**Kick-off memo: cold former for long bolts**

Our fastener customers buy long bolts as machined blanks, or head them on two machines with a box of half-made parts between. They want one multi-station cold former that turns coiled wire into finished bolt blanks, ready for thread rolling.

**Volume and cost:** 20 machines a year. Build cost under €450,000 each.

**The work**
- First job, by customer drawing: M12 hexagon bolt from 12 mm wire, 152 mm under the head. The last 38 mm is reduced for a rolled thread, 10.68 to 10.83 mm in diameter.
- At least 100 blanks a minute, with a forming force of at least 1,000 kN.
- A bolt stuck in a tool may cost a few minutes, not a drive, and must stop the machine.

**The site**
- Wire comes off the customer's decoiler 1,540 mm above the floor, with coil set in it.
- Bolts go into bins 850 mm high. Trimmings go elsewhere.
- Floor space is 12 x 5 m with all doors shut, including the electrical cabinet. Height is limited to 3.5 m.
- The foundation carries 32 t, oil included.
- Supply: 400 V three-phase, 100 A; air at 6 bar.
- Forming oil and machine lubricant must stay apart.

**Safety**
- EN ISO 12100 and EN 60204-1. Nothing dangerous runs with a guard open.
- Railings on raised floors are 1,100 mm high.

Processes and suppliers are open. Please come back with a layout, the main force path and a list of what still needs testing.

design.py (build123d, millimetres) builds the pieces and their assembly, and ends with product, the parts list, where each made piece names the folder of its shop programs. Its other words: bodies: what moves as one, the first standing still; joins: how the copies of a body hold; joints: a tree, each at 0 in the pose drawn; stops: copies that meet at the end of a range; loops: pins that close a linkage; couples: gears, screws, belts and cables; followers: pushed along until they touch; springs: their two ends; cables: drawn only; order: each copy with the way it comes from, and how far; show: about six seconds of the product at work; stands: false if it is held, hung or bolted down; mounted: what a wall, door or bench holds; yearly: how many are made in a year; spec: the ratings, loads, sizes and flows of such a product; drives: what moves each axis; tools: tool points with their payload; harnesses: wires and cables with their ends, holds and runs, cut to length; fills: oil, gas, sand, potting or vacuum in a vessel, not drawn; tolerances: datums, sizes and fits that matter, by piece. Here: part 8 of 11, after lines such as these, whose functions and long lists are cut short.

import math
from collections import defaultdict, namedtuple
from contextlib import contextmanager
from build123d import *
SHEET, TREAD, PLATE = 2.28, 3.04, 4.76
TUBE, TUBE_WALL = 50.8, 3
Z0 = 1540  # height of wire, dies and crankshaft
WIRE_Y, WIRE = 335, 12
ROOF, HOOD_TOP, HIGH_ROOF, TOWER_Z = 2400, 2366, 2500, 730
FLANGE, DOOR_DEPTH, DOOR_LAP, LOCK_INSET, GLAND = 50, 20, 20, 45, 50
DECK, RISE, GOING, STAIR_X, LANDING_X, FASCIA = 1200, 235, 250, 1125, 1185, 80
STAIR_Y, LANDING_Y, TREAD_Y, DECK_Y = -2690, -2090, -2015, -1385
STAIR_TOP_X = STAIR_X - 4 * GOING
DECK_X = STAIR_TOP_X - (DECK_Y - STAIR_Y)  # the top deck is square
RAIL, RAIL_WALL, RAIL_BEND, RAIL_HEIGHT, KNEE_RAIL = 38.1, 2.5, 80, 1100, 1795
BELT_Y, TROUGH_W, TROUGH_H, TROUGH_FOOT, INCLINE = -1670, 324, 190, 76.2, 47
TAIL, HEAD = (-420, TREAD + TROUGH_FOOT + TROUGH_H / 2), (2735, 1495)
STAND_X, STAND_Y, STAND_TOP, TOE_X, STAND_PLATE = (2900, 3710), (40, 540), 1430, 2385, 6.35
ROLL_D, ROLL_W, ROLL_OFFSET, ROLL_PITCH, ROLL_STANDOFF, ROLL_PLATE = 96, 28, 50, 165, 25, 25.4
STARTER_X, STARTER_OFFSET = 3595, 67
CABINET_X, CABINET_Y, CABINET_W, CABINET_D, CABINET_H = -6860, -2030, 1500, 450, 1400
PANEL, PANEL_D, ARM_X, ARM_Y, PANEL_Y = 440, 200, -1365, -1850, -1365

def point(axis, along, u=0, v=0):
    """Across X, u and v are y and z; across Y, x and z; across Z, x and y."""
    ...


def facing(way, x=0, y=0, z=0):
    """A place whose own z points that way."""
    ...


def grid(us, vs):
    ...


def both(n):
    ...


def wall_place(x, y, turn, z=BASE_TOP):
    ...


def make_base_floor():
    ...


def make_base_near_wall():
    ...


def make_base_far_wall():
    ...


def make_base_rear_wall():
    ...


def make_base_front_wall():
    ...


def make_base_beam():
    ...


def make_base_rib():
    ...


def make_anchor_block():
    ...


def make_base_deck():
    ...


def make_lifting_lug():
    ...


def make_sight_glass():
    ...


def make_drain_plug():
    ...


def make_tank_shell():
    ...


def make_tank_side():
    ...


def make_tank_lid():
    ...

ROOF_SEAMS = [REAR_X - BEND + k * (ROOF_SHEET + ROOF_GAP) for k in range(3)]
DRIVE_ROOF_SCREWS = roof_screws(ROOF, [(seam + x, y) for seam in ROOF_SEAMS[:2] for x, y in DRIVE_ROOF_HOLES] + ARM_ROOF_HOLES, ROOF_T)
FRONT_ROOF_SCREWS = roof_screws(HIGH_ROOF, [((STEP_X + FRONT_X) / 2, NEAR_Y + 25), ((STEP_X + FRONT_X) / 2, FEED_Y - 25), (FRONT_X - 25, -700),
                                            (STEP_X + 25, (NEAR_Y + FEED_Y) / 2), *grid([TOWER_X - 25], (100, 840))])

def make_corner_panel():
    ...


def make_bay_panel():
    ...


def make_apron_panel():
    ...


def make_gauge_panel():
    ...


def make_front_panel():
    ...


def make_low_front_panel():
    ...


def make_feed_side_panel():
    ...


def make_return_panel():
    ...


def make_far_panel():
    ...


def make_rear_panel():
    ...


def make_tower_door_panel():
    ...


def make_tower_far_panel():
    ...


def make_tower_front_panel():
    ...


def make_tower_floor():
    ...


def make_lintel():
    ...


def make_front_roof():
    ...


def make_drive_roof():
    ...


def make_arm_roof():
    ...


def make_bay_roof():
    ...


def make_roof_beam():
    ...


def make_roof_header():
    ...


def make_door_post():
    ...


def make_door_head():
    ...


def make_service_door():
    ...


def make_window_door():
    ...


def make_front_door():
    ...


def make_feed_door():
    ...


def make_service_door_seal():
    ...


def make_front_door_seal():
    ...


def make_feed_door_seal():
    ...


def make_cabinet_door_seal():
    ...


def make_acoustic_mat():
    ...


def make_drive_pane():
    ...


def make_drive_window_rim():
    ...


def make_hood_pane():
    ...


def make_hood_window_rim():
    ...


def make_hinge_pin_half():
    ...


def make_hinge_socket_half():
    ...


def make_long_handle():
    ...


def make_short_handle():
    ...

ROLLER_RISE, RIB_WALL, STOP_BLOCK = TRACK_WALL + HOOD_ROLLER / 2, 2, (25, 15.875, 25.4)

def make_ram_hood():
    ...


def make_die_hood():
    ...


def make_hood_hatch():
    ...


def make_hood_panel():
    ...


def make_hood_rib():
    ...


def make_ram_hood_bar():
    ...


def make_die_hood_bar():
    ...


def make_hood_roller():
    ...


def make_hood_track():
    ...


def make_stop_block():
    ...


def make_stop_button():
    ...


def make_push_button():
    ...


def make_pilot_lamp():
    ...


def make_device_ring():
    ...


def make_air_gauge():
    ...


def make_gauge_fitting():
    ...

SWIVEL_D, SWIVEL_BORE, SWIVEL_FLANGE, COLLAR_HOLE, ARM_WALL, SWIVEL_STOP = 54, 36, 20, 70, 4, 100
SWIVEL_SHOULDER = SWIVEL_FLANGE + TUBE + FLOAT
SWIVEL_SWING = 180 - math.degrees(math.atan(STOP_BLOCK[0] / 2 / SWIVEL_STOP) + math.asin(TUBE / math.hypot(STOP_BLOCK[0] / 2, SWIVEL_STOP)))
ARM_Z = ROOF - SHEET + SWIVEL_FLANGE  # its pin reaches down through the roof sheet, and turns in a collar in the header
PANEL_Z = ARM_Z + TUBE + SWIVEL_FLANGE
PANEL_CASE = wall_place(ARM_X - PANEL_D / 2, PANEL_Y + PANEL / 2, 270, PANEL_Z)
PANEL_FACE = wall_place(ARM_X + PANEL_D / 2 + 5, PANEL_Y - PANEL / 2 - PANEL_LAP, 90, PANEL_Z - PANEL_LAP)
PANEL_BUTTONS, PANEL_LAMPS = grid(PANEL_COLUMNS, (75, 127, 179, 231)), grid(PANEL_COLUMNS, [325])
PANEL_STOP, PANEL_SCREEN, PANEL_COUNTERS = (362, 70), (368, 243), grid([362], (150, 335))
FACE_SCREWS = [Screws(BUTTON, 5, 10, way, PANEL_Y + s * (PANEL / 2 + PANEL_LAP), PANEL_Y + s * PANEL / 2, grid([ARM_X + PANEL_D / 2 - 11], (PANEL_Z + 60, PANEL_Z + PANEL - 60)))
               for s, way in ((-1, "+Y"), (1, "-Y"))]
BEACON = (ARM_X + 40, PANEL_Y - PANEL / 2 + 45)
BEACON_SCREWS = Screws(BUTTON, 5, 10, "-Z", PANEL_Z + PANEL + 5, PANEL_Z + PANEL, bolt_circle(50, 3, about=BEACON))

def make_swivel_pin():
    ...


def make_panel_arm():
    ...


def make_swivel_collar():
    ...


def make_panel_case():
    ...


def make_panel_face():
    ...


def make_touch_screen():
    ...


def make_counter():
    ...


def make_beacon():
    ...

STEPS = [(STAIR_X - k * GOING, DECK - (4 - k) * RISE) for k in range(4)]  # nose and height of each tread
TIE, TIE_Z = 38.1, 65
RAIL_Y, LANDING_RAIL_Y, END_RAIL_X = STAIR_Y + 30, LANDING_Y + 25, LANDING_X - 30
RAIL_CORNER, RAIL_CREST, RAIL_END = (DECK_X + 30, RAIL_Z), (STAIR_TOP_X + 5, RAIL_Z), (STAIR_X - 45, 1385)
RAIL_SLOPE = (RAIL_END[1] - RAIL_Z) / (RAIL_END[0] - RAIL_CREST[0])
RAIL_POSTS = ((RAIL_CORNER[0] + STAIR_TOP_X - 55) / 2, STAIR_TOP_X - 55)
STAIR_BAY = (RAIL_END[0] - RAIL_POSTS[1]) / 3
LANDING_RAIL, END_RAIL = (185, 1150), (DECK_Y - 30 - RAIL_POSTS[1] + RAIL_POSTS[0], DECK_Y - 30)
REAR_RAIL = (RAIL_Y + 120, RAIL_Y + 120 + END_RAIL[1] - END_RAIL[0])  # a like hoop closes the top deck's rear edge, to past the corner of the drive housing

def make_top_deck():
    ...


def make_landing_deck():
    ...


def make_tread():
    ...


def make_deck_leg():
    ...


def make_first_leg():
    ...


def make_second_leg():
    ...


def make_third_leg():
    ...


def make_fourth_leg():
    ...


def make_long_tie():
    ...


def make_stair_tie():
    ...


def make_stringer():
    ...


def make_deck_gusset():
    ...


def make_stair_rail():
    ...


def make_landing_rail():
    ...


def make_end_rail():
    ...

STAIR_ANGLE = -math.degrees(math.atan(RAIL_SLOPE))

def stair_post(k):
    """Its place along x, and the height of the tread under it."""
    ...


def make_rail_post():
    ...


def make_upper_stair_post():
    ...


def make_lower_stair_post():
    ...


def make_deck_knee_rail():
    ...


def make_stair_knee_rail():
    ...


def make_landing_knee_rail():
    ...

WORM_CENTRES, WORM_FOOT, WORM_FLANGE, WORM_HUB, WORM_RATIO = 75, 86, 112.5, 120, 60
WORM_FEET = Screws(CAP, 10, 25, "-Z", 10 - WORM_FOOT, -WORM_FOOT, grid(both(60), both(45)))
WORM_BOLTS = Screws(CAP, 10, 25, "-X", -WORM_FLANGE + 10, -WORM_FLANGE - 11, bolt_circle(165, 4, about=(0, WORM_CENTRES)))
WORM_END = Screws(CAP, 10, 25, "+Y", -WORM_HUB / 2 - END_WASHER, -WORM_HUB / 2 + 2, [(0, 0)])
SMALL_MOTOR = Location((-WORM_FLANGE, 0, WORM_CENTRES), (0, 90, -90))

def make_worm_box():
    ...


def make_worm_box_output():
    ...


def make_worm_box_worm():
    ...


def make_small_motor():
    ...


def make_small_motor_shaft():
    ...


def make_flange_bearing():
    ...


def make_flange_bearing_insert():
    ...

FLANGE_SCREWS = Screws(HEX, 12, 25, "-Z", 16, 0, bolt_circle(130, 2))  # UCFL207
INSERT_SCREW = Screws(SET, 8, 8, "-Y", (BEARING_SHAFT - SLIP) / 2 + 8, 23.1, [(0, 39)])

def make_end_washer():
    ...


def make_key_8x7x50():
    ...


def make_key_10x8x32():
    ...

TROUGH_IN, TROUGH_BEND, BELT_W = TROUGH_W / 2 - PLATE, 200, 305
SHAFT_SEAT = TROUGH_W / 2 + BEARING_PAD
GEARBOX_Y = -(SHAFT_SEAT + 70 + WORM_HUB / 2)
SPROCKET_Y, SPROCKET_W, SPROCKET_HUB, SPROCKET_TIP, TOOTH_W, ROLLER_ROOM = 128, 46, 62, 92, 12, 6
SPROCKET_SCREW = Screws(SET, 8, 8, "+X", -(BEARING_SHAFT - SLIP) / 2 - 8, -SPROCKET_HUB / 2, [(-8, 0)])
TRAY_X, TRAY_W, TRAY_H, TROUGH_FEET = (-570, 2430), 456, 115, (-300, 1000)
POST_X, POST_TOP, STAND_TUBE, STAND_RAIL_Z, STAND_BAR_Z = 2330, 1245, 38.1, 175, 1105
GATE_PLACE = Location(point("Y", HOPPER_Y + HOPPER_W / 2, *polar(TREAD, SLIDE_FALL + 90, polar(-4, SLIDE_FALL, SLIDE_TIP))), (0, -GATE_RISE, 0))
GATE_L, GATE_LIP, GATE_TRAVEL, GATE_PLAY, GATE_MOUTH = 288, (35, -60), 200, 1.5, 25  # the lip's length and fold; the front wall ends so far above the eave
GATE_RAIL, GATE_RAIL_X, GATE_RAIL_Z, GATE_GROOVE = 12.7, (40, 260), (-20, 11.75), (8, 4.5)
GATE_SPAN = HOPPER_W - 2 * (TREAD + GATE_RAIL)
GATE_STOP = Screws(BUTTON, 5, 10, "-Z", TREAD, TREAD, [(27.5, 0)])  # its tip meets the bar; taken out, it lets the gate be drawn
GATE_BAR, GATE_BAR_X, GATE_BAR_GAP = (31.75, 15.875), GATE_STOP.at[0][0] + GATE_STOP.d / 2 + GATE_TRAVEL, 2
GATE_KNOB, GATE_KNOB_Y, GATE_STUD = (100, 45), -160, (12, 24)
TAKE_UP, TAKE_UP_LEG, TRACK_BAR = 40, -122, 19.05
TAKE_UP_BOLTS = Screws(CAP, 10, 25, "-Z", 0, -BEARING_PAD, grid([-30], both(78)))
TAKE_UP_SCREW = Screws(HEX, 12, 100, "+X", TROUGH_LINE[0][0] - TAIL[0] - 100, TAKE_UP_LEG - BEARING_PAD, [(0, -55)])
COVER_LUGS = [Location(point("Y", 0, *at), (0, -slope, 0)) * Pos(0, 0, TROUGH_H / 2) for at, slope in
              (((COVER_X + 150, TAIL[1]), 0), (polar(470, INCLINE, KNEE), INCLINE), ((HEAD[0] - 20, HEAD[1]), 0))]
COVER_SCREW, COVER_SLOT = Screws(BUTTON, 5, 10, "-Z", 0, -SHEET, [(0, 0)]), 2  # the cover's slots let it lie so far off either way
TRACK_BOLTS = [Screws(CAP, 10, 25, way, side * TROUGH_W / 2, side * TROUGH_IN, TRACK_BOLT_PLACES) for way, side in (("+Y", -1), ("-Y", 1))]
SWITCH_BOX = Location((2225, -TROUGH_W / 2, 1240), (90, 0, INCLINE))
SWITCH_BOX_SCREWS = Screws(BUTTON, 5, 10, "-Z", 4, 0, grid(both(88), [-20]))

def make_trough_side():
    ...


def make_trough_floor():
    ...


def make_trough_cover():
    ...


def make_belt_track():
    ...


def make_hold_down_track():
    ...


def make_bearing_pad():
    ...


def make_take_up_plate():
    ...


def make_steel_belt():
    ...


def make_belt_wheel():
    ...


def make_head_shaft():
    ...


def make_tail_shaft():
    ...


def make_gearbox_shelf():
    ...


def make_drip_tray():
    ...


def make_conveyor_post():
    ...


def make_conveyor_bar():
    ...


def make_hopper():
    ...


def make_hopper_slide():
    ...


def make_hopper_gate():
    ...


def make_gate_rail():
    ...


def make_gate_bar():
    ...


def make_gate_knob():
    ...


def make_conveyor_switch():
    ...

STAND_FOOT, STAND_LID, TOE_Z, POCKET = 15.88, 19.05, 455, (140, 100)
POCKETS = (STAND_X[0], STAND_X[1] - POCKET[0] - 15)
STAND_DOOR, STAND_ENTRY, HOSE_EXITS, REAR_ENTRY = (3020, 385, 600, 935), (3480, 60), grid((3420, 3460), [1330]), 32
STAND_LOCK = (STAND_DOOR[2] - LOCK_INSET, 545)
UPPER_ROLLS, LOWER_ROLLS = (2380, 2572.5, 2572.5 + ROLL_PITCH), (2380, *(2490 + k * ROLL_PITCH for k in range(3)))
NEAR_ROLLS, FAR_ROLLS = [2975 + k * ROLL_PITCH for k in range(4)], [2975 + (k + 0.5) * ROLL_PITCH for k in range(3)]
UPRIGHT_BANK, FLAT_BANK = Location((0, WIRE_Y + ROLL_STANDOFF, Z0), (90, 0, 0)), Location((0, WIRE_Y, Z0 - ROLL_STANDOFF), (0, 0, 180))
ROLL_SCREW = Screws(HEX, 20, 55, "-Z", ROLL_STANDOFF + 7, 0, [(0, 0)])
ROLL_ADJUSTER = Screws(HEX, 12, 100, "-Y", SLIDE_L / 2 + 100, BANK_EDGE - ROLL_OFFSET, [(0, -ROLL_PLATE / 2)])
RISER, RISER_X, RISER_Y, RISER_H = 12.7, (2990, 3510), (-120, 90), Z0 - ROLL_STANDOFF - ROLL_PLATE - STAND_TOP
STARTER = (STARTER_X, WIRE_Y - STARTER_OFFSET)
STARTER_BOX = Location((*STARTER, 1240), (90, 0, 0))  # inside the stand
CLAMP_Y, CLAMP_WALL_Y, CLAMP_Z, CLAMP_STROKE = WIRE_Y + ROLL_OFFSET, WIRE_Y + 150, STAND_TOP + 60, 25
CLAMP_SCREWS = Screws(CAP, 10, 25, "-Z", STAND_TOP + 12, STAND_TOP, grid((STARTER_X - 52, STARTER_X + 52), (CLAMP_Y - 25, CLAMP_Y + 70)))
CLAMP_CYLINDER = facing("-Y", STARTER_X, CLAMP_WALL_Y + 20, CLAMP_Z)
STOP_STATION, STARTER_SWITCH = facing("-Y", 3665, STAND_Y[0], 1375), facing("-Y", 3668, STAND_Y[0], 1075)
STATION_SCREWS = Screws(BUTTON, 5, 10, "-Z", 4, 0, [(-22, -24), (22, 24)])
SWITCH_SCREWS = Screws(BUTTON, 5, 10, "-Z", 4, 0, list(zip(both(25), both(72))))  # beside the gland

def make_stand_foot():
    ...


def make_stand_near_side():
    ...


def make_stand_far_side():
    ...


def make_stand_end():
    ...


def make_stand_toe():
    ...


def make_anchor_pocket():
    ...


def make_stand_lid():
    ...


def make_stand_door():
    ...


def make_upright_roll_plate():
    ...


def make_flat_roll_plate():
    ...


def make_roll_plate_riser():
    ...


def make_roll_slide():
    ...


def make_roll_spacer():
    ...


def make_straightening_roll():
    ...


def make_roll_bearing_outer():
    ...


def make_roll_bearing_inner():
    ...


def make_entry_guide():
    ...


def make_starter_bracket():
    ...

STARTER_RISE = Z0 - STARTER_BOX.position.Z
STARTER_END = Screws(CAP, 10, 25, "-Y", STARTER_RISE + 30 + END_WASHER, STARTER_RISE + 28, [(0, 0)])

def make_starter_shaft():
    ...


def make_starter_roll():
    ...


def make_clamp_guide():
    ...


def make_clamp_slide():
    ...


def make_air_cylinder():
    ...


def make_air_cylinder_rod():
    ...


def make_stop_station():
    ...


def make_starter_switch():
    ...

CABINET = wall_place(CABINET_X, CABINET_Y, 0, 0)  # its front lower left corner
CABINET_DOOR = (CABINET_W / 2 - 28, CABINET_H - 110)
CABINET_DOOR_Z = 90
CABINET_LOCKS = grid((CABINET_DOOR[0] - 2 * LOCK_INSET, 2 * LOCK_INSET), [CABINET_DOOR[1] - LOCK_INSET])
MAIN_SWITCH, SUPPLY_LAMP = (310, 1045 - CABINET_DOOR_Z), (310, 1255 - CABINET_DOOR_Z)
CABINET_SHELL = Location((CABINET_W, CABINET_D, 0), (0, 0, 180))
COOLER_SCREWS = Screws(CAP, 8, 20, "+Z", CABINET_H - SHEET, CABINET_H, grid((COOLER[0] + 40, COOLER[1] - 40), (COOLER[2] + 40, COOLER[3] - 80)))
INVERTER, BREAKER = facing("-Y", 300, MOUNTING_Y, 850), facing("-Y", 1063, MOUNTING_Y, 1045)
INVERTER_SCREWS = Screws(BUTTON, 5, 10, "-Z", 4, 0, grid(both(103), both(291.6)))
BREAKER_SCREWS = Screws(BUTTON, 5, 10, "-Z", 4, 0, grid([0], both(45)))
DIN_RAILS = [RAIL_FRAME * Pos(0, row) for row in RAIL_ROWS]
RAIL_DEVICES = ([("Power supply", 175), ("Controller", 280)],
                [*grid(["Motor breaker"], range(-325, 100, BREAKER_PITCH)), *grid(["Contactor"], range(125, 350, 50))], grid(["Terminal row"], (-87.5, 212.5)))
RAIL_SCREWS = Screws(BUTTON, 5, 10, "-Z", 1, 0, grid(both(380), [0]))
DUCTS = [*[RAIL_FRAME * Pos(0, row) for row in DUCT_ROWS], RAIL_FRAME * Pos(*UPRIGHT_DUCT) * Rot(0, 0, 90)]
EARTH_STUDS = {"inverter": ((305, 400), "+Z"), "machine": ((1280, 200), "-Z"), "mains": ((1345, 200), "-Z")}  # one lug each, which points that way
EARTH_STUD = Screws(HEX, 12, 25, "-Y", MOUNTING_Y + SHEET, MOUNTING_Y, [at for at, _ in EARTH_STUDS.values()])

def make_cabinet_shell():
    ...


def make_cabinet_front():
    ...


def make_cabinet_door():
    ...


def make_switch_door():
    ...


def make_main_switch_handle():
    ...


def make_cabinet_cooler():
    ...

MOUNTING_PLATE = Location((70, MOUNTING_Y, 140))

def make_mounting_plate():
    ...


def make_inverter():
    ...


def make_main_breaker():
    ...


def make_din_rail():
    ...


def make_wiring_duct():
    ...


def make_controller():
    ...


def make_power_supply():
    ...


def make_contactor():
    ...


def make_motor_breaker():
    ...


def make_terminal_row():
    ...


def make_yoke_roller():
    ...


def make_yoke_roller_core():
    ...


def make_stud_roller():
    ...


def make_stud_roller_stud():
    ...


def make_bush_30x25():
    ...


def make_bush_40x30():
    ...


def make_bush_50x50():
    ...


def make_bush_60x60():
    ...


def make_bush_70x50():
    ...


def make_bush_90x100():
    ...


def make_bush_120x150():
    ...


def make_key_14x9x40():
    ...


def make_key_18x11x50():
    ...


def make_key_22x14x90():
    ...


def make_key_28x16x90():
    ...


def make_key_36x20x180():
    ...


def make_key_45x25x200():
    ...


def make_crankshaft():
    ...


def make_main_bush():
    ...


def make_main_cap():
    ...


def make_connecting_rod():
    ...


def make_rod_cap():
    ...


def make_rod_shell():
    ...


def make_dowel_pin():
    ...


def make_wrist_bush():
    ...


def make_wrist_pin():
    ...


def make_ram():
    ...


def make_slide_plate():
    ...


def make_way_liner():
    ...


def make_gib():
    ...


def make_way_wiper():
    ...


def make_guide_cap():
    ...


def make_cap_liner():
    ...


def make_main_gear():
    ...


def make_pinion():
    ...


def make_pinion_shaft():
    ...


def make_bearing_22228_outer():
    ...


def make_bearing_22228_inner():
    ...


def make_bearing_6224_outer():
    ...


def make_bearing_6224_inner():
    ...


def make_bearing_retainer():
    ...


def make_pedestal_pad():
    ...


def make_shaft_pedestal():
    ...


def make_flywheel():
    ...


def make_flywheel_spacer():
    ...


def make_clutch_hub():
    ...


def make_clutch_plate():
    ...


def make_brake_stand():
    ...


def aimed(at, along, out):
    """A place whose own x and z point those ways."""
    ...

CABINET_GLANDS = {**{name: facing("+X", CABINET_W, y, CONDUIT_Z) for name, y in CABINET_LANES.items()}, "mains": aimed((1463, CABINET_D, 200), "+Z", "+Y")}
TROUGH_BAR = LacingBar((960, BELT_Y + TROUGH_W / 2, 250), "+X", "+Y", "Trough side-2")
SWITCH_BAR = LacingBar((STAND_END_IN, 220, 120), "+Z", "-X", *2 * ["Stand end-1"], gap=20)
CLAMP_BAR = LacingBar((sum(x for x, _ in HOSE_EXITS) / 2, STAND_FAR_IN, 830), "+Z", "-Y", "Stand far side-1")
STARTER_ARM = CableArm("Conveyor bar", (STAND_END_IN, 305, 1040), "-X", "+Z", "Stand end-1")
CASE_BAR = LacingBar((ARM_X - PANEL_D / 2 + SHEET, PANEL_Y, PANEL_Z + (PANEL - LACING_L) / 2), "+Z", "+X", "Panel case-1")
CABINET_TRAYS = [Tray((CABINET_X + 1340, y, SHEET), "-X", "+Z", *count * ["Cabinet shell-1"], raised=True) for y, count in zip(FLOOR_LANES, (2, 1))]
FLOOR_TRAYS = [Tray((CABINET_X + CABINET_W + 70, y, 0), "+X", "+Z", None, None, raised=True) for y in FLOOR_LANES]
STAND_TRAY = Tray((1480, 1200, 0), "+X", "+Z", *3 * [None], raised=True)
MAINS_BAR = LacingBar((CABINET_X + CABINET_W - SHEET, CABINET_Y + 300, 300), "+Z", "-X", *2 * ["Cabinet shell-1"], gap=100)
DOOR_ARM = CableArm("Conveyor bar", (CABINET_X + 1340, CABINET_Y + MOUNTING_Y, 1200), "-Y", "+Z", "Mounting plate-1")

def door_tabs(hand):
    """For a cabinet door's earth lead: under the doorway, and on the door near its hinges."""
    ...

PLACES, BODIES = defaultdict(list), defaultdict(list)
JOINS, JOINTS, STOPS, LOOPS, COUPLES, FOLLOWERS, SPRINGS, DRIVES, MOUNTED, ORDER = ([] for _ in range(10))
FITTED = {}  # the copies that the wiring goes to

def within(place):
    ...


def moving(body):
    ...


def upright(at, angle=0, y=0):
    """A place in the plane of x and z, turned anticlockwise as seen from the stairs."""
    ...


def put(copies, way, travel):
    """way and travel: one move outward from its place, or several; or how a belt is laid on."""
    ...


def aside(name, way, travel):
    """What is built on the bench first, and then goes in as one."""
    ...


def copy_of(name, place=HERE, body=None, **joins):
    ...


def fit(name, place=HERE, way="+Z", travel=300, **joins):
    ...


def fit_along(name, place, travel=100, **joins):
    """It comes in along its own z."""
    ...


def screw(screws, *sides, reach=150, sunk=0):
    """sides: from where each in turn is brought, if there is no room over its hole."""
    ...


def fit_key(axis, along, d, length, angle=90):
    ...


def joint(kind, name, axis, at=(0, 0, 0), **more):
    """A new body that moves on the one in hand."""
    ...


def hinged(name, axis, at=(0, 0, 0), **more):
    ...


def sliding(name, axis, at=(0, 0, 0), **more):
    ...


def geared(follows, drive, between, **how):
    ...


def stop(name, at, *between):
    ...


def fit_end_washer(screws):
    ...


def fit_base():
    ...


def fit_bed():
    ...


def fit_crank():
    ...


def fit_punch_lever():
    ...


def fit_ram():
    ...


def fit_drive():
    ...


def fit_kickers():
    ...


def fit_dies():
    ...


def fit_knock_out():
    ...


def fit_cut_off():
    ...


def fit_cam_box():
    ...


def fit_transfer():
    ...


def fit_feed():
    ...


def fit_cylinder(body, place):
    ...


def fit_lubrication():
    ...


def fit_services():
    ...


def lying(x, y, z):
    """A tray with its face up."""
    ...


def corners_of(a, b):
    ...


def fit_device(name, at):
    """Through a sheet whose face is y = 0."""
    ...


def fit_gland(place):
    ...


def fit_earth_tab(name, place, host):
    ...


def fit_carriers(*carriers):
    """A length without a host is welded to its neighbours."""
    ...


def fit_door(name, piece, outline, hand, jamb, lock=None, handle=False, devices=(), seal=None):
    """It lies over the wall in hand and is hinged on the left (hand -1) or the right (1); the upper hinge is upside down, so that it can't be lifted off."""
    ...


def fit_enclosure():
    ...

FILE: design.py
def fit_roofs():
    """Once the cables are drawn through to the control panel."""
    for seam in ROOF_SEAMS[:2]:
        fit("Drive roof", Pos(seam, 0, ROOF - SHEET))
    fit("Front roof")
    for screws in (DRIVE_ROOF_SCREWS, FRONT_ROOF_SCREWS):
        screw(screws)


def fit_control_panel():
    pins = Pos(ARM_X, PANEL_Y, ARM_Z + TUBE), facing("-Z", ARM_X, ARM_Y, ARM_Z)
    blocks = [fit("Stop block", wall_place(ARM_X + STOP_BLOCK[0] / 2, ARM_Y - SWIVEL_STOP, 180, DRIVE_ROOF_SCREWS.seat), weld="Arm roof-1")]
    with hinged("panel arm", "+Z", (ARM_X, ARM_Y, ARM_Z), range=list(both(SWIVEL_SWING))):
        with aside("panel arm", "+Z", 100):
            beam = fit("Panel arm", Pos(ARM_X - TUBE, ARM_Y - 60, ARM_Z))
            for place in pins:
                fit_along("Swivel pin", place, weld=beam)
        with hinged("control panel", "+Z", (ARM_X, PANEL_Y, PANEL_Z), range=list(both(SWIVEL_SWING))), aside("panel case", "+Z", 100):
            case = fit("Panel case", PANEL_CASE)
            fit_carriers(CASE_BAR)
            fit("Swivel collar", Pos(ARM_X, PANEL_Y, PANEL_Z), "-Z", weld=case)
            fit("Short handle", wall_place(ARM_X, PANEL_Y - PANEL / 2, -90, PANEL_Z + PANEL / 2), "-Y", weld=case)
            blocks.append(fit("Stop block", Pos(ARM_X - STOP_BLOCK[0] / 2, PANEL_Y + SWIVEL_STOP, PANEL_Z - STOP_BLOCK[2]), "-Z", weld=case))
            fit("Beacon", Pos(*BEACON, PANEL_Z + PANEL))
            screw(BEACON_SCREWS)
        for place, way_in in zip(pins, (("+Z", 50), (("-Z", "-X"), (50, 1200)))):
            FITTED["swivel nut"] = fit("Gland nut", place * Pos(0, 0, SWIVEL_SHOULDER), *way_in)
    for (name, stop_block), end in grid(zip(("panel arm", "control panel"), blocks), both(SWIVEL_SWING)):
        stop(name, end, beam, stop_block)
    with moving("control panel"):
        with within(PANEL_FACE), aside("panel face", "-Y", 150):
            face = fit("Panel face")
            for device in (*grid(["Push button"], PANEL_BUTTONS), *grid(["Pilot lamp"], PANEL_LAMPS), ("Stop button", PANEL_STOP)):
                fit_device(*device)
            for name, at in (("Touch screen", PANEL_SCREEN), *grid(["Counter"], PANEL_COUNTERS)):
                fit_along(name, facing("-Y", *point("Y", 0, *at)), snap=face)
        for screws in FACE_SCREWS:
            screw(screws)


def fit_platform():
    near, middle = corners_of(STAIR_Y, TREAD_Y)
    (rear, crest), inner = corners_of(DECK_X, STAIR_TOP_X), DECK_Y - PLATE - TUBE
    inset = (TUBE - TIE) / 2
    with aside("platform", ("+Z", "-Y"), (400, 1500)):
        top = fit("Top deck", lying(DECK_X, STAIR_Y, DECK))
        landing = fit("Landing deck", lying(STAIR_TOP_X, LANDING_Y, DECK), weld=top)
        legs = [fit("Deck leg", Pos(*at), "-Z", weld=top) for at in ((rear, near), (rear, inner), (crest, inner), (crest, near), (crest, middle))]
        fit("Long tie", wall_place(rear + inset + TIE, near + TUBE, 90, TIE_Z), "-Z", weld=legs[:2])
        fit("Long tie", Pos(rear + TUBE, near + inset, TIE_Z), "-Z", weld=legs[::3])
        treads = []
        for (x, z), name in zip(STEPS[::-1], ("Fourth leg", "Third leg", "Second leg", "First leg")):
            treads.append(fit("Tread", lying(x - GOING - PLATE, STAIR_Y, z), "+X", weld=legs[-2:]))
            legs += [fit(name, Pos(x - PLATE - TUBE, y), "-Z", weld=treads[-1]) for y in (near, middle)]
            fit("Stair tie", Pos(x - PLATE - GOING, near + inset, TIE_Z), "-Z", weld=legs[-4::2])
        legs += [fit("Deck leg", Pos(LANDING_X - PLATE - TUBE, y), "-Z", weld=landing) for y in corners_of(LANDING_Y, DECK_Y)]
        MOUNTED.extend(legs)
        fit("Deck gusset", Pos(LANDING_X - PLATE, inner + 10, DECK - FASCIA), "+X", weld=(landing, legs[-1]))
        fit("Deck gusset", wall_place(rear, near + TUBE - 10, 180, DECK - FASCIA), "-X", weld=(top, legs[0]))
        fit("Stringer", way="-Y", weld=(top, *treads))
        with within(Pos(0, RAIL_Y, 0)), aside("stair railing", "+Z", 300):
            rail = fit("Stair rail", weld=(top, treads[-1]))
            posts = [fit("Rail post", Pos(x, 0, DECK), "-Z", weld=(rail, top)) for x in RAIL_POSTS]
            posts += [fit(name, upright(stair_post(k)), "-Z", weld=(rail, treads[k])) for k, name in ((1, "Upper stair post"), (2, "Lower stair post"))]
            knees = [("Deck knee rail", (x, KNEE_RAIL), 0) for x in (RAIL_CORNER[0], RAIL_POSTS[0])]
            knees += [("Stair knee rail", (RAIL_POSTS[1] + k * STAIR_BAY, KNEE_RAIL + k * STAIR_BAY * RAIL_SLOPE), STAIR_ANGLE) for k in range(3)]
            for (name, at, fall), ends in zip(knees, zip([rail, *posts], [*posts, rail])):
                fit(name, upright(at, -90 - fall), "-Z", 1700, weld=ends)
        with within(Pos(LANDING_RAIL[0], LANDING_RAIL_Y, DECK)), aside("landing railing", "+Z", 300):
            half = (LANDING_RAIL[1] - LANDING_RAIL[0]) / 2
            rail = fit("Landing rail", weld=landing)
            post = fit("Rail post", Pos(half, 0, 0), "-Z", 1200, weld=(rail, landing))
            for x in (0, half):
                fit("Landing knee rail", upright((x, KNEE_RAIL - DECK), -90), "-Z", 700, weld=(rail, post))
        for name, x, span, deck in (("end", END_RAIL_X, END_RAIL, landing), ("rear", RAIL_CORNER[0], REAR_RAIL, top)):
            with within(wall_place(x, span[0], 90, DECK)), aside(f"{name} railing", "+Z", 300):
                fit("Deck knee rail", upright((0, KNEE_RAIL - DECK), -90), "-Z", 700, weld=fit("End rail", weld=deck))


def fit_gearmotor(body):
    """On the shaft of that body, about the origin."""
    with moving(body):
        fit_key("Y", 0, 28, 50)
    rotor = joint("hinge", body + " motor", "+X", (-WORM_FLANGE, 0, WORM_CENTRES))
    with aside(body + " gearmotor", "-Y", 150):
        output, worm = copy_of("Worm box output", body=body), copy_of("Worm box worm", SMALL_MOTOR, rotor)
        put([copy_of("Worm box"), output, worm], "+Z", 100)
        motor = [copy_of("Small motor", SMALL_MOTOR), copy_of("Small motor shaft", SMALL_MOTOR, rotor)]
        put(motor, "-X", 100)
        screw(WORM_BOLTS, "+Y", "-Y", "-Y", "+Y")
    screw(WORM_FEET, "-Y", "-X", "-Y", "+X", reach=80)
    with moving(body):
        fit_end_washer(WORM_END)
    geared(rotor, body, (worm, output), ratio=WORM_RATIO, unit=True)
    DRIVES.append({"joint": body, "by": motor, "rated": 200, "peak": 400, "speed": 142, "brake": False})


def fit_flange_bearing(place, body):
    with within(place):
        put([copy_of("Flange bearing"), copy_of("Flange bearing insert", body=body)], "+Z", 250)
        screw(FLANGE_SCREWS)
        with moving(body):
            screw(INSERT_SCREW)

def fit_conveyor():
    floor = fit("Trough floor")
    sides = [fit("Trough side", Pos(0, y, 0), weld=floor) for y in (-TROUGH_W / 2, TROUGH_IN)]
    fit_carriers(TROUGH_BAR)
    posts = []
    for side, y in zip(sides, (-TROUGH_W / 2 - STAND_TUBE, TROUGH_W / 2)):
        rail = fit("Long tie", wall_place(POST_X, y + STAND_TUBE, 180, STAND_RAIL_Z), "+X", weld=side)
        posts.append(fit("Conveyor post", Pos(POST_X, y, TREAD), "+X", weld=(side, rail)))
    for z in (STAND_RAIL_Z, STAND_BAR_Z):
        bar = fit("Conveyor bar", Pos(POST_X, -TROUGH_W / 2, z), "+X", weld=posts)
    FITTED.update({"conveyor rail": rail, "conveyor post": posts[1], "conveyor bar": bar})
    for y, bolts, side in zip(both(TROUGH_IN - TRACK_BAR / 2), TRACK_BOLTS, sides):
        with within(Pos(0, y, 0)):
            fit("Belt track", weld=side)
            fit("Hold down track", way=(bolts.way, "+Z"), travel=(50, 400), weld=side)
        screw(bolts)
    wheels = []
    for body, at, name in (("conveyor", HEAD, "Head shaft"), ("conveyor tail", TAIL, "Tail shaft")):
        with within(upright(at)):
            with hinged(body, "+Y"):
                seats = [Location((0, y, 0), (0, 0, turn)) for y, turn in zip(both(SPROCKET_Y), (180, 0))]
                for place in seats:
                    with within(place):
                        wheels.append(fit("Belt wheel", way=("-Y", "+Z"), travel=(20, 300)))
                with aside(name.lower(), "-Y", 550):
                    fit(name)
                    for y in both(SPROCKET_Y):
                        fit_key("Y", y, 35, 32)
                for place in seats:
                    with within(place):
                        screw(SPROCKET_SCREW, "+Z", reach=300, sunk=SPROCKET_SCREW.seat - SPROCKET_SCREW.face)
            for side, way, y in zip(sides, ("-Y", "+Y"), both(SHAFT_SEAT)):
                with within(Plane((0, y, 0), (1, 0, 0), (0, y, 0)).location):
                    if at == HEAD:
                        fit("Bearing pad", travel=250, weld=side)
                    else:
                        fit("Take up plate", travel=250)
                        screw(TAKE_UP_BOLTS)
                        fit_along("Nut M12", facing("-X", TAKE_UP_SCREW.face, *TAKE_UP_SCREW.at[0]), 20)
                        screw(TAKE_UP_SCREW)
                fit_flange_bearing(facing(way, y=y), body)
    geared("conveyor tail", "conveyor", (wheels[2], wheels[0]), belt=fit("Steel belt", way="threaded"))
    fit("Trough cover")
    for y, place in grid(both(TROUGH_IN - TRACK_BAR / 2), COVER_LUGS):
        with within(Pos(0, y, 0) * place):
            screw(COVER_SCREW)
    fit("Drip tray", facing("-Y", TRAY_X[0], TRAY_W / 2), "-Z", weld=(*sides, *posts))
    MOUNTED.append("Drip tray-1")
    hopper = fit("Hopper", way="-Z", weld=fit("Hopper slide", way="-Z", weld=sides))
    with within(GATE_PLACE):
        rails = [fit("Gate rail", wall_place(sum(GATE_RAIL_X) / 2, y, turn, 0), "+Z", 100, weld=hopper) for y, turn in zip(both(GATE_SPAN / 2), (180, 0))]
        bar = fit("Gate bar", Pos(GATE_BAR_X, 0, -GATE_BAR_GAP), "-Z", weld=rails)
        with sliding("hopper gate", "+X", (GATE_BAR_X, 0, 0), range=[0, GATE_TRAVEL], holds_by=["Gate knob-1", "Hopper gate-1"]):
            gate = fit("Hopper gate", way="+X", travel=400)
            catch = fit_along(GATE_STOP.name, *GATE_STOP.places())
        stop("hopper gate", 0, gate, "Hopper slide-1")
        stop("hopper gate", GATE_TRAVEL, catch, bar)
        fit_along("Gate knob", facing("-Z", GATE_BAR_X + GATE_BAR[0] / 2, GATE_KNOB_Y, -GATE_STUD[1]))
    with within(upright(HEAD, y=GEARBOX_Y)):
        fit("Gearbox shelf", way="-Y", weld=sides[0])
        fit_gearmotor("conveyor")
    with within(SWITCH_BOX):
        fit("Conveyor switch")
        screw(SWITCH_BOX_SCREWS)


def fit_roll(name):
    """On the face z = 0 of what carries it."""
    fit("Roll spacer")
    with aside(name, "+Z", 100):
        roll = fit("Straightening roll", Pos(0, 0, ROLL_STANDOFF), body=joint("hinge", name, "+Z", (0, 0, ROLL_STANDOFF)))
        seat = Pos(0, 0, ROLL_STANDOFF - 7)
        put([copy_of("Roll bearing outer", seat, name, press=roll), copy_of("Roll bearing inner", seat)], "+Z", 50)
    screw(ROLL_SCREW)


def fit_straightener():
    foot = fit("Stand foot")
    MOUNTED.append(foot)
    inside = (STAND_Y[0] + STAND_PLATE, STAND_Y[1] - STAND_PLATE)
    sides = fit("Stand near side", Pos(0, STAND_Y[0], 0), weld=foot), fit("Stand far side", Pos(0, inside[1], 0), weld=foot)
    for x in POCKETS:
        for side, place in zip(sides, (Pos(x, inside[0], 0), wall_place(x + POCKET[0], inside[1], 180, 0))):
            fit("Anchor pocket", place, travel=1500, weld=(foot, side))
    end = fit("Stand end", Pos(STAND_X[1] - STAND_PLATE, inside[0], STAND_FOOT), "+X", weld=(foot, *sides))
    fit_carriers(SWITCH_BAR, CLAMP_BAR, STARTER_ARM)
    FITTED["stand"] = fit_along("Cable gland", facing("+Y", *point("Y", STAND_Y[1], *STAND_ENTRY)), 40)
    for at in HOSE_EXITS:
        FITTED["bulkhead", at] = (fit_along("Tube fitting", facing("-Y", *point("Y", inside[1], *at)), 40),
                                  fit_along("Gauge fitting", aimed(point("Y", STAND_Y[1], *at), "+Z", "+Y"), 40))
    with aside("stand lid", "+Z", 500):
        lid = fit("Stand lid", weld=(end, *sides))
        fit("Starter bracket", STARTER_BOX, "-Z", weld=(lid, end))
        risers = [fit("Roll plate riser", Pos(RISER_X[0], WIRE_Y + y, STAND_TOP), weld=lid) for y in RISER_Y]
        fit("Entry guide", Pos(STAND_X[1], WIRE_Y, STAND_TOP), weld=lid)
        with within(STARTER_BOX):
            fit("Starter shaft", way="+Y", body=joint("hinge", "starter roll", "+Y"))
        fit_flange_bearing(Pos(*STARTER, STAND_TOP), "starter roll")
        with within(STARTER_BOX):
            fit_gearmotor("starter roll")
            with moving("starter roll"):
                fit_key("Y", STARTER_RISE, 28, 50)
                fit("Starter roll", Pos(0, STARTER_RISE, 0), "+Y")
                fit_end_washer(STARTER_END)
    for name, bank, moved, fixed, seats in (("Flat", FLAT_BANK, [-x for x in NEAR_ROLLS], [-x for x in FAR_ROLLS], risers), ("Upright", UPRIGHT_BANK, UPPER_ROLLS, LOWER_ROLLS, lid)):
        with aside(f"{name.lower()} bank", "+Z", 300), within(bank):
            fit(f"{name} roll plate", weld=seats)
            for k, (x, y) in enumerate(grid(moved, [ROLL_OFFSET]) + grid(fixed, [-ROLL_OFFSET]), 1):
                with within(Pos(x, y, 0)):
                    if y > 0:
                        fit("Roll slide", way="-Z")
                        fit_along("Nut M12", facing("+Y", *point("Y", ROLL_ADJUSTER.face, *ROLL_ADJUSTER.at[0])), 30)
                        screw(ROLL_ADJUSTER)
                    fit_roll(f"{name.lower()} roll {k}")
    with within(Pos(0, STAND_Y[0], 0)):
        fit_door("stand door", "Stand door", STAND_DOOR, -1, sides[0], (STAND_LOCK, 0))
    fit("Stand toe", way="-X", weld=sides)
    with sliding("starter clamp", "+Y", (STARTER_X, CLAMP_Y, STAND_TOP + 10), range=[0, CLAMP_STROKE]):
        slide = fit("Clamp slide", Pos(STARTER_X, CLAMP_Y, STAND_TOP))
    stop("starter clamp", CLAMP_STROKE, slide, fit("Clamp guide"))
    screw(CLAMP_SCREWS)
    with moving("starter clamp"), within(Pos(STARTER_X, CLAMP_Y, Z0 - ROLL_STANDOFF)):
        fit_roll("clamp roll")
    fit_cylinder("starter clamp", CLAMP_CYLINDER * Rot(0, 0, 180))
    with within(STOP_STATION):
        fit("Stop station", travel=100)
        screw(STATION_SCREWS)
        fit("Stop button", Pos(0, 0, 53), travel=60)
    with within(STARTER_SWITCH):
        fit("Starter switch")
        screw(SWITCH_SCREWS)


def fit_cabinet():
    shell = fit("Cabinet shell", CABINET_SHELL)
    MOUNTED.append(shell)
    fit_carriers(*CABINET_TRAYS, MAINS_BAR)
    for name, place in CABINET_GLANDS.items():
        FITTED["cabinet", name] = fit_gland(place)
    fit("Cabinet cooler")
    screw(COOLER_SCREWS)
    with aside("mounting plate", "-Y", 500):
        fit("Mounting plate", MOUNTING_PLATE, weld=shell)
        fit_carriers(DOOR_ARM)
        for name, place, screws in (("Inverter", INVERTER, INVERTER_SCREWS), ("Main breaker", BREAKER, BREAKER_SCREWS)):
            with within(place):
                fit(name)
                screw(screws)
        for place, devices in zip(DIN_RAILS, RAIL_DEVICES):
            with within(place):
                rail = fit("Din rail")
                screw(RAIL_SCREWS)
                for name, x in devices:
                    fit(name, Pos(x, 0, 0), clamp=rail)
        for place in DUCTS:
            with within(place):
                fit("Wiring duct")
                screw(RAIL_SCREWS)
        for name, (at, way) in EARTH_STUDS.items():
            FITTED["earth", name] = fit_along(EARTH_STUD.name, aimed(point("Y", EARTH_STUD.seat, *at), way, "+Y"), 30)
            fit_along("Nut M12", facing("-Y", *point("Y", EARTH_STUD.face, *at)), 40)
    w, h = CABINET_DOOR
    with aside("cabinet front", "-Y", 300):
        front = fit("Cabinet front", weld=shell)
        for x in (25 + CABINET_LOCKS[0][0], CABINET_W - 25 - w + CABINET_LOCKS[1][0]):  # the locks' strikers
            fit("Switch tab", facing("+Y", x, SHEET, CABINET_DOOR_Z + h - DOOR_LAP), "+Y", weld=front)
        for hand in (-1, 1):
            fit_earth_tab(("frame", hand), door_tabs(hand)[0], front)
    fit_door("cabinet left door", "Cabinet door", (25, CABINET_DOOR_Z, w, h), -1, front, (CABINET_LOCKS[0], 90), seal="Cabinet door seal")
    fit_door("cabinet right door", "Switch door", (CABINET_W - 25 - w, CABINET_DOOR_Z, w, h), 1, front, (CABINET_LOCKS[1], 90),
             devices=(("Main switch handle", MAIN_SWITCH), ("Pilot lamp", SUPPLY_LAMP)), seal="Cabinet door seal")


fit_base()
with within(Pos(0, 0, Z0)):
    fit_bed()
    fit_kickers()
    fit_dies()
    fit_crank()
    fit_ram()
    fit_drive()
    fit_knock_out()
    fit_cut_off()
    fit_punch_lever()
    fit_cam_box()
    fit_transfer()
    fit_feed()
    fit_lubrication()
fit_services()
fit_enclosure()
fit_control_panel()
fit_roofs()
with within(Pos(0, BELT_Y, 0)), aside("conveyor", "-Y", 900):
    fit_conveyor()
fit_platform()
fit_carriers(STAND_TRAY)
with aside("straightener", "+X", 500):
    fit_straightener()
with within(CABINET), aside("cabinet", "-X", 500):
    fit_cabinet()
fit_carriers(*FLOOR_TRAYS)
MOUNTED += [carrier.copies[0] for carrier in (STAND_TRAY, *FLOOR_TRAYS)]

if __name__ == "__main__":
    def placed(name, piece):
        return [place * piece for place in PLACES[name]]

    assembly = Compound(children=[
        *placed("Base floor", make_base_floor()),  # Base floor
        *placed("Base near wall", make_base_near_wall()),  # Base near wall
        *placed("Base far wall", make_base_far_wall()),  # Base far wall
        *placed("Base rear wall", make_base_rear_wall()),  # Base rear wall
        *placed("Base front wall", make_base_front_wall()),  # Base front wall
        *placed("Base beam", make_base_beam()),  # Base beam
        *placed("Base rib", make_base_rib()),  # Base rib
        *placed("Anchor block", make_anchor_block()),  # Anchor block
        *placed("Base deck", make_base_deck()),  # Base deck
        *placed("Lifting lug", make_lifting_lug()),  # Lifting lug
        *placed("Sight glass", make_sight_glass()),  # Sight glass
        *placed("Drain plug", make_drain_plug()),  # Drain plug
        *placed("Tank shell", make_tank_shell()),  # Tank shell
        *placed("Tank side", make_tank_side()),  # Tank side
        *placed("Tank lid", make_tank_lid()),  # Tank lid
        *placed("Corner panel", make_corner_panel()),  # Corner panel
        *placed("Bay panel", make_bay_panel()),  # Bay panel
        *placed("Apron panel", make_apron_panel()),  # Apron panel
        *placed("Gauge panel", make_gauge_panel()),  # Gauge panel
        *placed("Front panel", make_front_panel()),  # Front panel
        *placed("Low front panel", make_low_front_panel()),  # Low front panel
        *placed("Feed side panel", make_feed_side_panel()),  # Feed side panel
        *placed("Return panel", make_return_panel()),  # Return panel
        *placed("Far panel", make_far_panel()),  # Far panel
        *placed("Rear panel", make_rear_panel()),  # Rear panel
        *placed("Tower door panel", make_tower_door_panel()),  # Tower door panel
        *placed("Tower far panel", make_tower_far_panel()),  # Tower far panel
        *placed("Tower front panel", make_tower_front_panel()),  # Tower front panel
        *placed("Tower floor", make_tower_floor()),  # Tower floor
        *placed("Lintel", make_lintel()),  # Lintel
        *placed("Front roof", make_front_roof()),  # Front roof
        *placed("Drive roof", make_drive_roof()),  # Drive roof
        *placed("Arm roof", make_arm_roof()),  # Arm roof
        *placed("Bay roof", make_bay_roof()),  # Bay roof
        *placed("Roof beam", make_roof_beam()),  # Roof beam
        *placed("Roof header", make_roof_header()),  # Roof header
        *placed("Door post", make_door_post()),  # Door post
        *placed("Door head", make_door_head()),  # Door head
        *placed("Service door", make_service_door()),  # Service door
        *placed("Window door", make_window_door()),  # Window door
        *placed("Front door", make_front_door()),  # Front door
        *placed("Feed door", make_feed_door()),  # Feed door
        *placed("Service door seal", make_service_door_seal()),  # Service door seal
        *placed("Front door seal", make_front_door_seal()),  # Front door seal
        *placed("Feed door seal", make_feed_door_seal()),  # Feed door seal
        *placed("Cabinet door seal", make_cabinet_door_seal()),  # Cabinet door seal
        *placed("Acoustic mat", make_acoustic_mat()),  # Acoustic mat
        *placed("Drive pane", make_drive_pane()),  # Drive pane
        *placed("Drive window rim", make_drive_window_rim()),  # Drive window rim
        *placed("Hood pane", make_hood_pane()),  # Hood pane
        *placed("Hood window rim", make_hood_window_rim()),  # Hood window rim
        *placed("Hinge pin half", make_hinge_pin_half()),  # Hinge pin half
        *placed("Hinge socket half", make_hinge_socket_half()),  # Hinge socket half
        *placed("Long handle", make_long_handle()),  # Long handle
        *placed("Short handle", make_short_handle()),  # Short handle
        *placed("Ram hood", make_ram_hood()),  # Ram hood
        *placed("Die hood", make_die_hood()),  # Die hood
        *placed("Hood hatch", make_hood_hatch()),  # Hood hatch
        *placed("Hood panel", make_hood_panel()),  # Hood panel
        *placed("Hood rib", make_hood_rib()),  # Hood rib
        *placed("Ram hood bar", make_ram_hood_bar()),  # Ram hood bar
        *placed("Die hood bar", make_die_hood_bar()),  # Die hood bar
        *placed("Hood roller", make_hood_roller()),  # Hood roller
        *placed("Hood track", make_hood_track()),  # Hood track
        *placed("Stop block", make_stop_block()),  # Stop block
        *placed("Stop button", make_stop_button()),  # Stop button
        *placed("Push button", make_push_button()),  # Push button
        *placed("Pilot lamp", make_pilot_lamp()),  # Pilot lamp
        *placed("Device ring", make_device_ring()),  # Device ring
        *placed("Air gauge", make_air_gauge()),  # Air gauge
        *placed("Gauge fitting", make_gauge_fitting()),  # Gauge fitting
        *placed("Swivel pin", make_swivel_pin()),  # Swivel pin
        *placed("Panel arm", make_panel_arm()),  # Panel arm
        *placed("Swivel collar", make_swivel_collar()),  # Swivel collar
        *placed("Panel case", make_panel_case()),  # Panel case
        *placed("Panel face", make_panel_face()),  # Panel face
        *placed("Touch screen", make_touch_screen()),  # Touch screen
        *placed("Counter", make_counter()),  # Counter
        *placed("Beacon", make_beacon()),  # Beacon
        *placed("Top deck", make_top_deck()),  # Top deck
        *placed("Landing deck", make_landing_deck()),  # Landing deck
        *placed("Tread", make_tread()),  # Tread
        *placed("Deck leg", make_deck_leg()),  # Deck leg
        *placed("First leg", make_first_leg()),  # First leg
        *placed("Second leg", make_second_leg()),  # Second leg
        *placed("Third leg", make_third_leg()),  # Third leg
        *placed("Fourth leg", make_fourth_leg()),  # Fourth leg
        *placed("Long tie", make_long_tie()),  # Long tie
        *placed("Stair tie", make_stair_tie()),  # Stair tie
        *placed("Stringer", make_stringer()),  # Stringer
        *placed("Deck gusset", make_deck_gusset()),  # Deck gusset
        *placed("Stair rail", make_stair_rail()),  # Stair rail
        *placed("Landing rail", make_landing_rail()),  # Landing rail
        *placed("End rail", make_end_rail()),  # End rail
        *placed("Rail post", make_rail_post()),  # Rail post
        *placed("Upper stair post", make_upper_stair_post()),  # Upper stair post
        *placed("Lower stair post", make_lower_stair_post()),  # Lower stair post
        *placed("Deck knee rail", make_deck_knee_rail()),  # Deck knee rail
        *placed("Stair knee rail", make_stair_knee_rail()),  # Stair knee rail
        *placed("Landing knee rail", make_landing_knee_rail()),  # Landing knee rail
        *placed("Worm box", make_worm_box()),  # Worm box
        *placed("Worm box output", make_worm_box_output()),  # Worm box output
        *placed("Worm box worm", make_worm_box_worm()),  # Worm box worm
        *placed("Small motor", make_small_motor()),  # Small motor
        *placed("Small motor shaft", make_small_motor_shaft()),  # Small motor shaft
        *placed("Flange bearing", make_flange_bearing()),  # Flange bearing
        *placed("Flange bearing insert", make_flange_bearing_insert()),  # Flange bearing insert
        *placed("End washer", make_end_washer()),  # End washer
        *placed("Key 8x7x50", make_key_8x7x50()),  # Key 8x7x50
        *placed("Key 10x8x32", make_key_10x8x32()),  # Key 10x8x32
        *placed("Trough side", make_trough_side()),  # Trough side
        *placed("Trough floor", make_trough_floor()),  # Trough floor
        *placed("Trough cover", make_trough_cover()),  # Trough cover
        *placed("Belt track", make_belt_track()),  # Belt track
        *placed("Hold down track", make_hold_down_track()),  # Hold down track
        *placed("Bearing pad", make_bearing_pad()),  # Bearing pad
        *placed("Take up plate", make_take_up_plate()),  # Take up plate
        *placed("Steel belt", make_steel_belt()),  # Steel belt
        *placed("Belt wheel", make_belt_wheel()),  # Belt wheel
        *placed("Head shaft", make_head_shaft()),  # Head shaft
        *placed("Tail shaft", make_tail_shaft()),  # Tail shaft
        *placed("Gearbox shelf", make_gearbox_shelf()),  # Gearbox shelf
        *placed("Drip tray", make_drip_tray()),  # Drip tray
        *placed("Conveyor post", make_conveyor_post()),  # Conveyor post
        *placed("Conveyor bar", make_conveyor_bar()),  # Conveyor bar
        *placed("Hopper", make_hopper()),  # Hopper
        *placed("Hopper slide", make_hopper_slide()),  # Hopper slide
        *placed("Hopper gate", make_hopper_gate()),  # Hopper gate
        *placed("Gate rail", make_gate_rail()),  # Gate rail
        *placed("Gate bar", make_gate_bar()),  # Gate bar
        *placed("Gate knob", make_gate_knob()),  # Gate knob
        *placed("Conveyor switch", make_conveyor_switch()),  # Conveyor switch
        *placed("Stand foot", make_stand_foot()),  # Stand foot
        *placed("Stand near side", make_stand_near_side()),  # Stand near side
        *placed("Stand far side", make_stand_far_side()),  # Stand far side
        *placed("Stand end", make_stand_end()),  # Stand end
        *placed("Stand toe", make_stand_toe()),  # Stand toe
        *placed("Anchor pocket", make_anchor_pocket()),  # Anchor pocket
        *placed("Stand lid", make_stand_lid()),  # Stand lid
        *placed("Stand door", make_stand_door()),  # Stand door
        *placed("Upright roll plate", make_upright_roll_plate()),  # Upright roll plate
        *placed("Flat roll plate", make_flat_roll_plate()),  # Flat roll plate
        *placed("Roll plate riser", make_roll_plate_riser()),  # Roll plate riser
        *placed("Roll slide", make_roll_slide()),  # Roll slide
        *placed("Roll spacer", make_roll_spacer()),  # Roll spacer
        *placed("Straightening roll", make_straightening_roll()),  # Straightening roll
        *placed("Roll bearing outer", make_roll_bearing_outer()),  # Roll bearing outer
        *placed("Roll bearing inner", make_roll_bearing_inner()),  # Roll bearing inner
        *placed("Entry guide", make_entry_guide()),  # Entry guide
        *placed("Starter bracket", make_starter_bracket()),  # Starter bracket
        *placed("Starter shaft", make_starter_shaft()),  # Starter shaft
        *placed("Starter roll", make_starter_roll()),  # Starter roll
        *placed("Clamp guide", make_clamp_guide()),  # Clamp guide
        *placed("Clamp slide", make_clamp_slide()),  # Clamp slide
        *placed("Air cylinder", make_air_cylinder()),  # Air cylinder
        *placed("Air cylinder rod", make_air_cylinder_rod()),  # Air cylinder rod
        *placed("Stop station", make_stop_station()),  # Stop station
        *placed("Starter switch", make_starter_switch()),  # Starter switch
        *placed("Cabinet shell", make_cabinet_shell()),  # Cabinet shell
        *placed("Cabinet front", make_cabinet_front()),  # Cabinet front
        *placed("Cabinet door", make_cabinet_door()),  # Cabinet door
        *placed("Switch door", make_switch_door()),  # Switch door
        *placed("Main switch handle", make_main_switch_handle()),  # Main switch handle
        *placed("Cabinet cooler", make_cabinet_cooler()),  # Cabinet cooler
        *placed("Mounting plate", make_mounting_plate()),  # Mounting plate
        *placed("Inverter", make_inverter()),  # Inverter
        *placed("Main breaker", make_main_breaker()),  # Main breaker
        *placed("Din rail", make_din_rail()),  # Din rail
        *placed("Wiring duct", make_wiring_duct()),  # Wiring duct
        *placed("Controller", make_controller()),  # Controller
        *placed("Power supply", make_power_supply()),  # Power supply
        *placed("Contactor", make_contactor()),  # Contactor
        *placed("Motor breaker", make_motor_breaker()),  # Motor breaker
        *placed("Terminal row", make_terminal_row()),  # Terminal row
        *placed("Yoke roller", make_yoke_roller()),  # Yoke roller
        *placed("Yoke roller core", make_yoke_roller_core()),  # Yoke roller core
        *placed("Stud roller", make_stud_roller()),  # Stud roller
        *placed("Stud roller stud", make_stud_roller_stud()),  # Stud roller stud
        *placed("Bush 30x25", make_bush_30x25()),  # Bush 30x25
        *placed("Bush 40x30", make_bush_40x30()),  # Bush 40x30
        *placed("Bush 50x50", make_bush_50x50()),  # Bush 50x50
        *placed("Bush 60x60", make_bush_60x60()),  # Bush 60x60
        *placed("Bush 70x50", make_bush_70x50()),  # Bush 70x50
        *placed("Bush 90x100", make_bush_90x100()),  # Bush 90x100
        *placed("Bush 120x150", make_bush_120x150()),  # Bush 120x150
        *placed("Key 14x9x40", make_key_14x9x40()),  # Key 14x9x40
        *placed("Key 18x11x50", make_key_18x11x50()),  # Key 18x11x50
        *placed("Key 22x14x90", make_key_22x14x90()),  # Key 22x14x90
        *placed("Key 28x16x90", make_key_28x16x90()),  # Key 28x16x90
        *placed("Key 36x20x180", make_key_36x20x180()),  # Key 36x20x180
        *placed("Key 45x25x200", make_key_45x25x200()),  # Key 45x25x200

        *placed("Crankshaft", make_crankshaft()),  # Crankshaft
        *placed("Main bush", make_main_bush()),  # Main bush
        *placed("Main cap", make_main_cap()),  # Main cap
        *placed("Connecting rod", make_connecting_rod()),  # Connecting rod
        *placed("Rod cap", make_rod_cap()),  # Rod cap
        *placed("Rod shell", make_rod_shell()),  # Rod shell
        *placed("Dowel pin", make_dowel_pin()),  # Dowel pin
        *placed("Wrist bush", make_wrist_bush()),  # Wrist bush
        *placed("Wrist pin", make_wrist_pin()),  # Wrist pin
        *placed("Ram", make_ram()),  # Ram
        *placed("Slide plate", make_slide_plate()),  # Slide plate
        *placed("Way liner", make_way_liner()),  # Way liner
        *placed("Gib", make_gib()),  # Gib
        *placed("Way wiper", make_way_wiper()),  # Way wiper
        *placed("Guide cap", make_guide_cap()),  # Guide cap
        *placed("Cap liner", make_cap_liner()),  # Cap liner
        *placed("Main gear", make_main_gear()),  # Main gear
        *placed("Pinion", make_pinion()),  # Pinion
        *placed("Pinion shaft", make_pinion_shaft()),  # Pinion shaft
        *placed("Bearing 22228 outer", make_bearing_22228_outer()),  # Bearing 22228 outer
        *placed("Bearing 22228 inner", make_bearing_22228_inner()),  # Bearing 22228 inner
        *placed("Bearing 6224 outer", make_bearing_6224_outer()),  # Bearing 6224 outer
        *placed("Bearing 6224 inner", make_bearing_6224_inner()),  # Bearing 6224 inner
        *placed("Bearing retainer", make_bearing_retainer()),  # Bearing retainer
        *placed("Shaft pedestal", make_shaft_pedestal()),  # Shaft pedestal
        *placed("Pedestal pad", make_pedestal_pad()),  # Pedestal pad
        *placed("Flywheel", make_flywheel()),  # Flywheel
        *placed("Flywheel spacer", make_flywheel_spacer()),  # Flywheel spacer
        *placed("Clutch hub", make_clutch_hub()),  # Clutch hub
        *placed("Clutch plate", make_clutch_plate()),  # Clutch plate
        *placed("Brake stand", make_brake_stand()),  # Brake stand
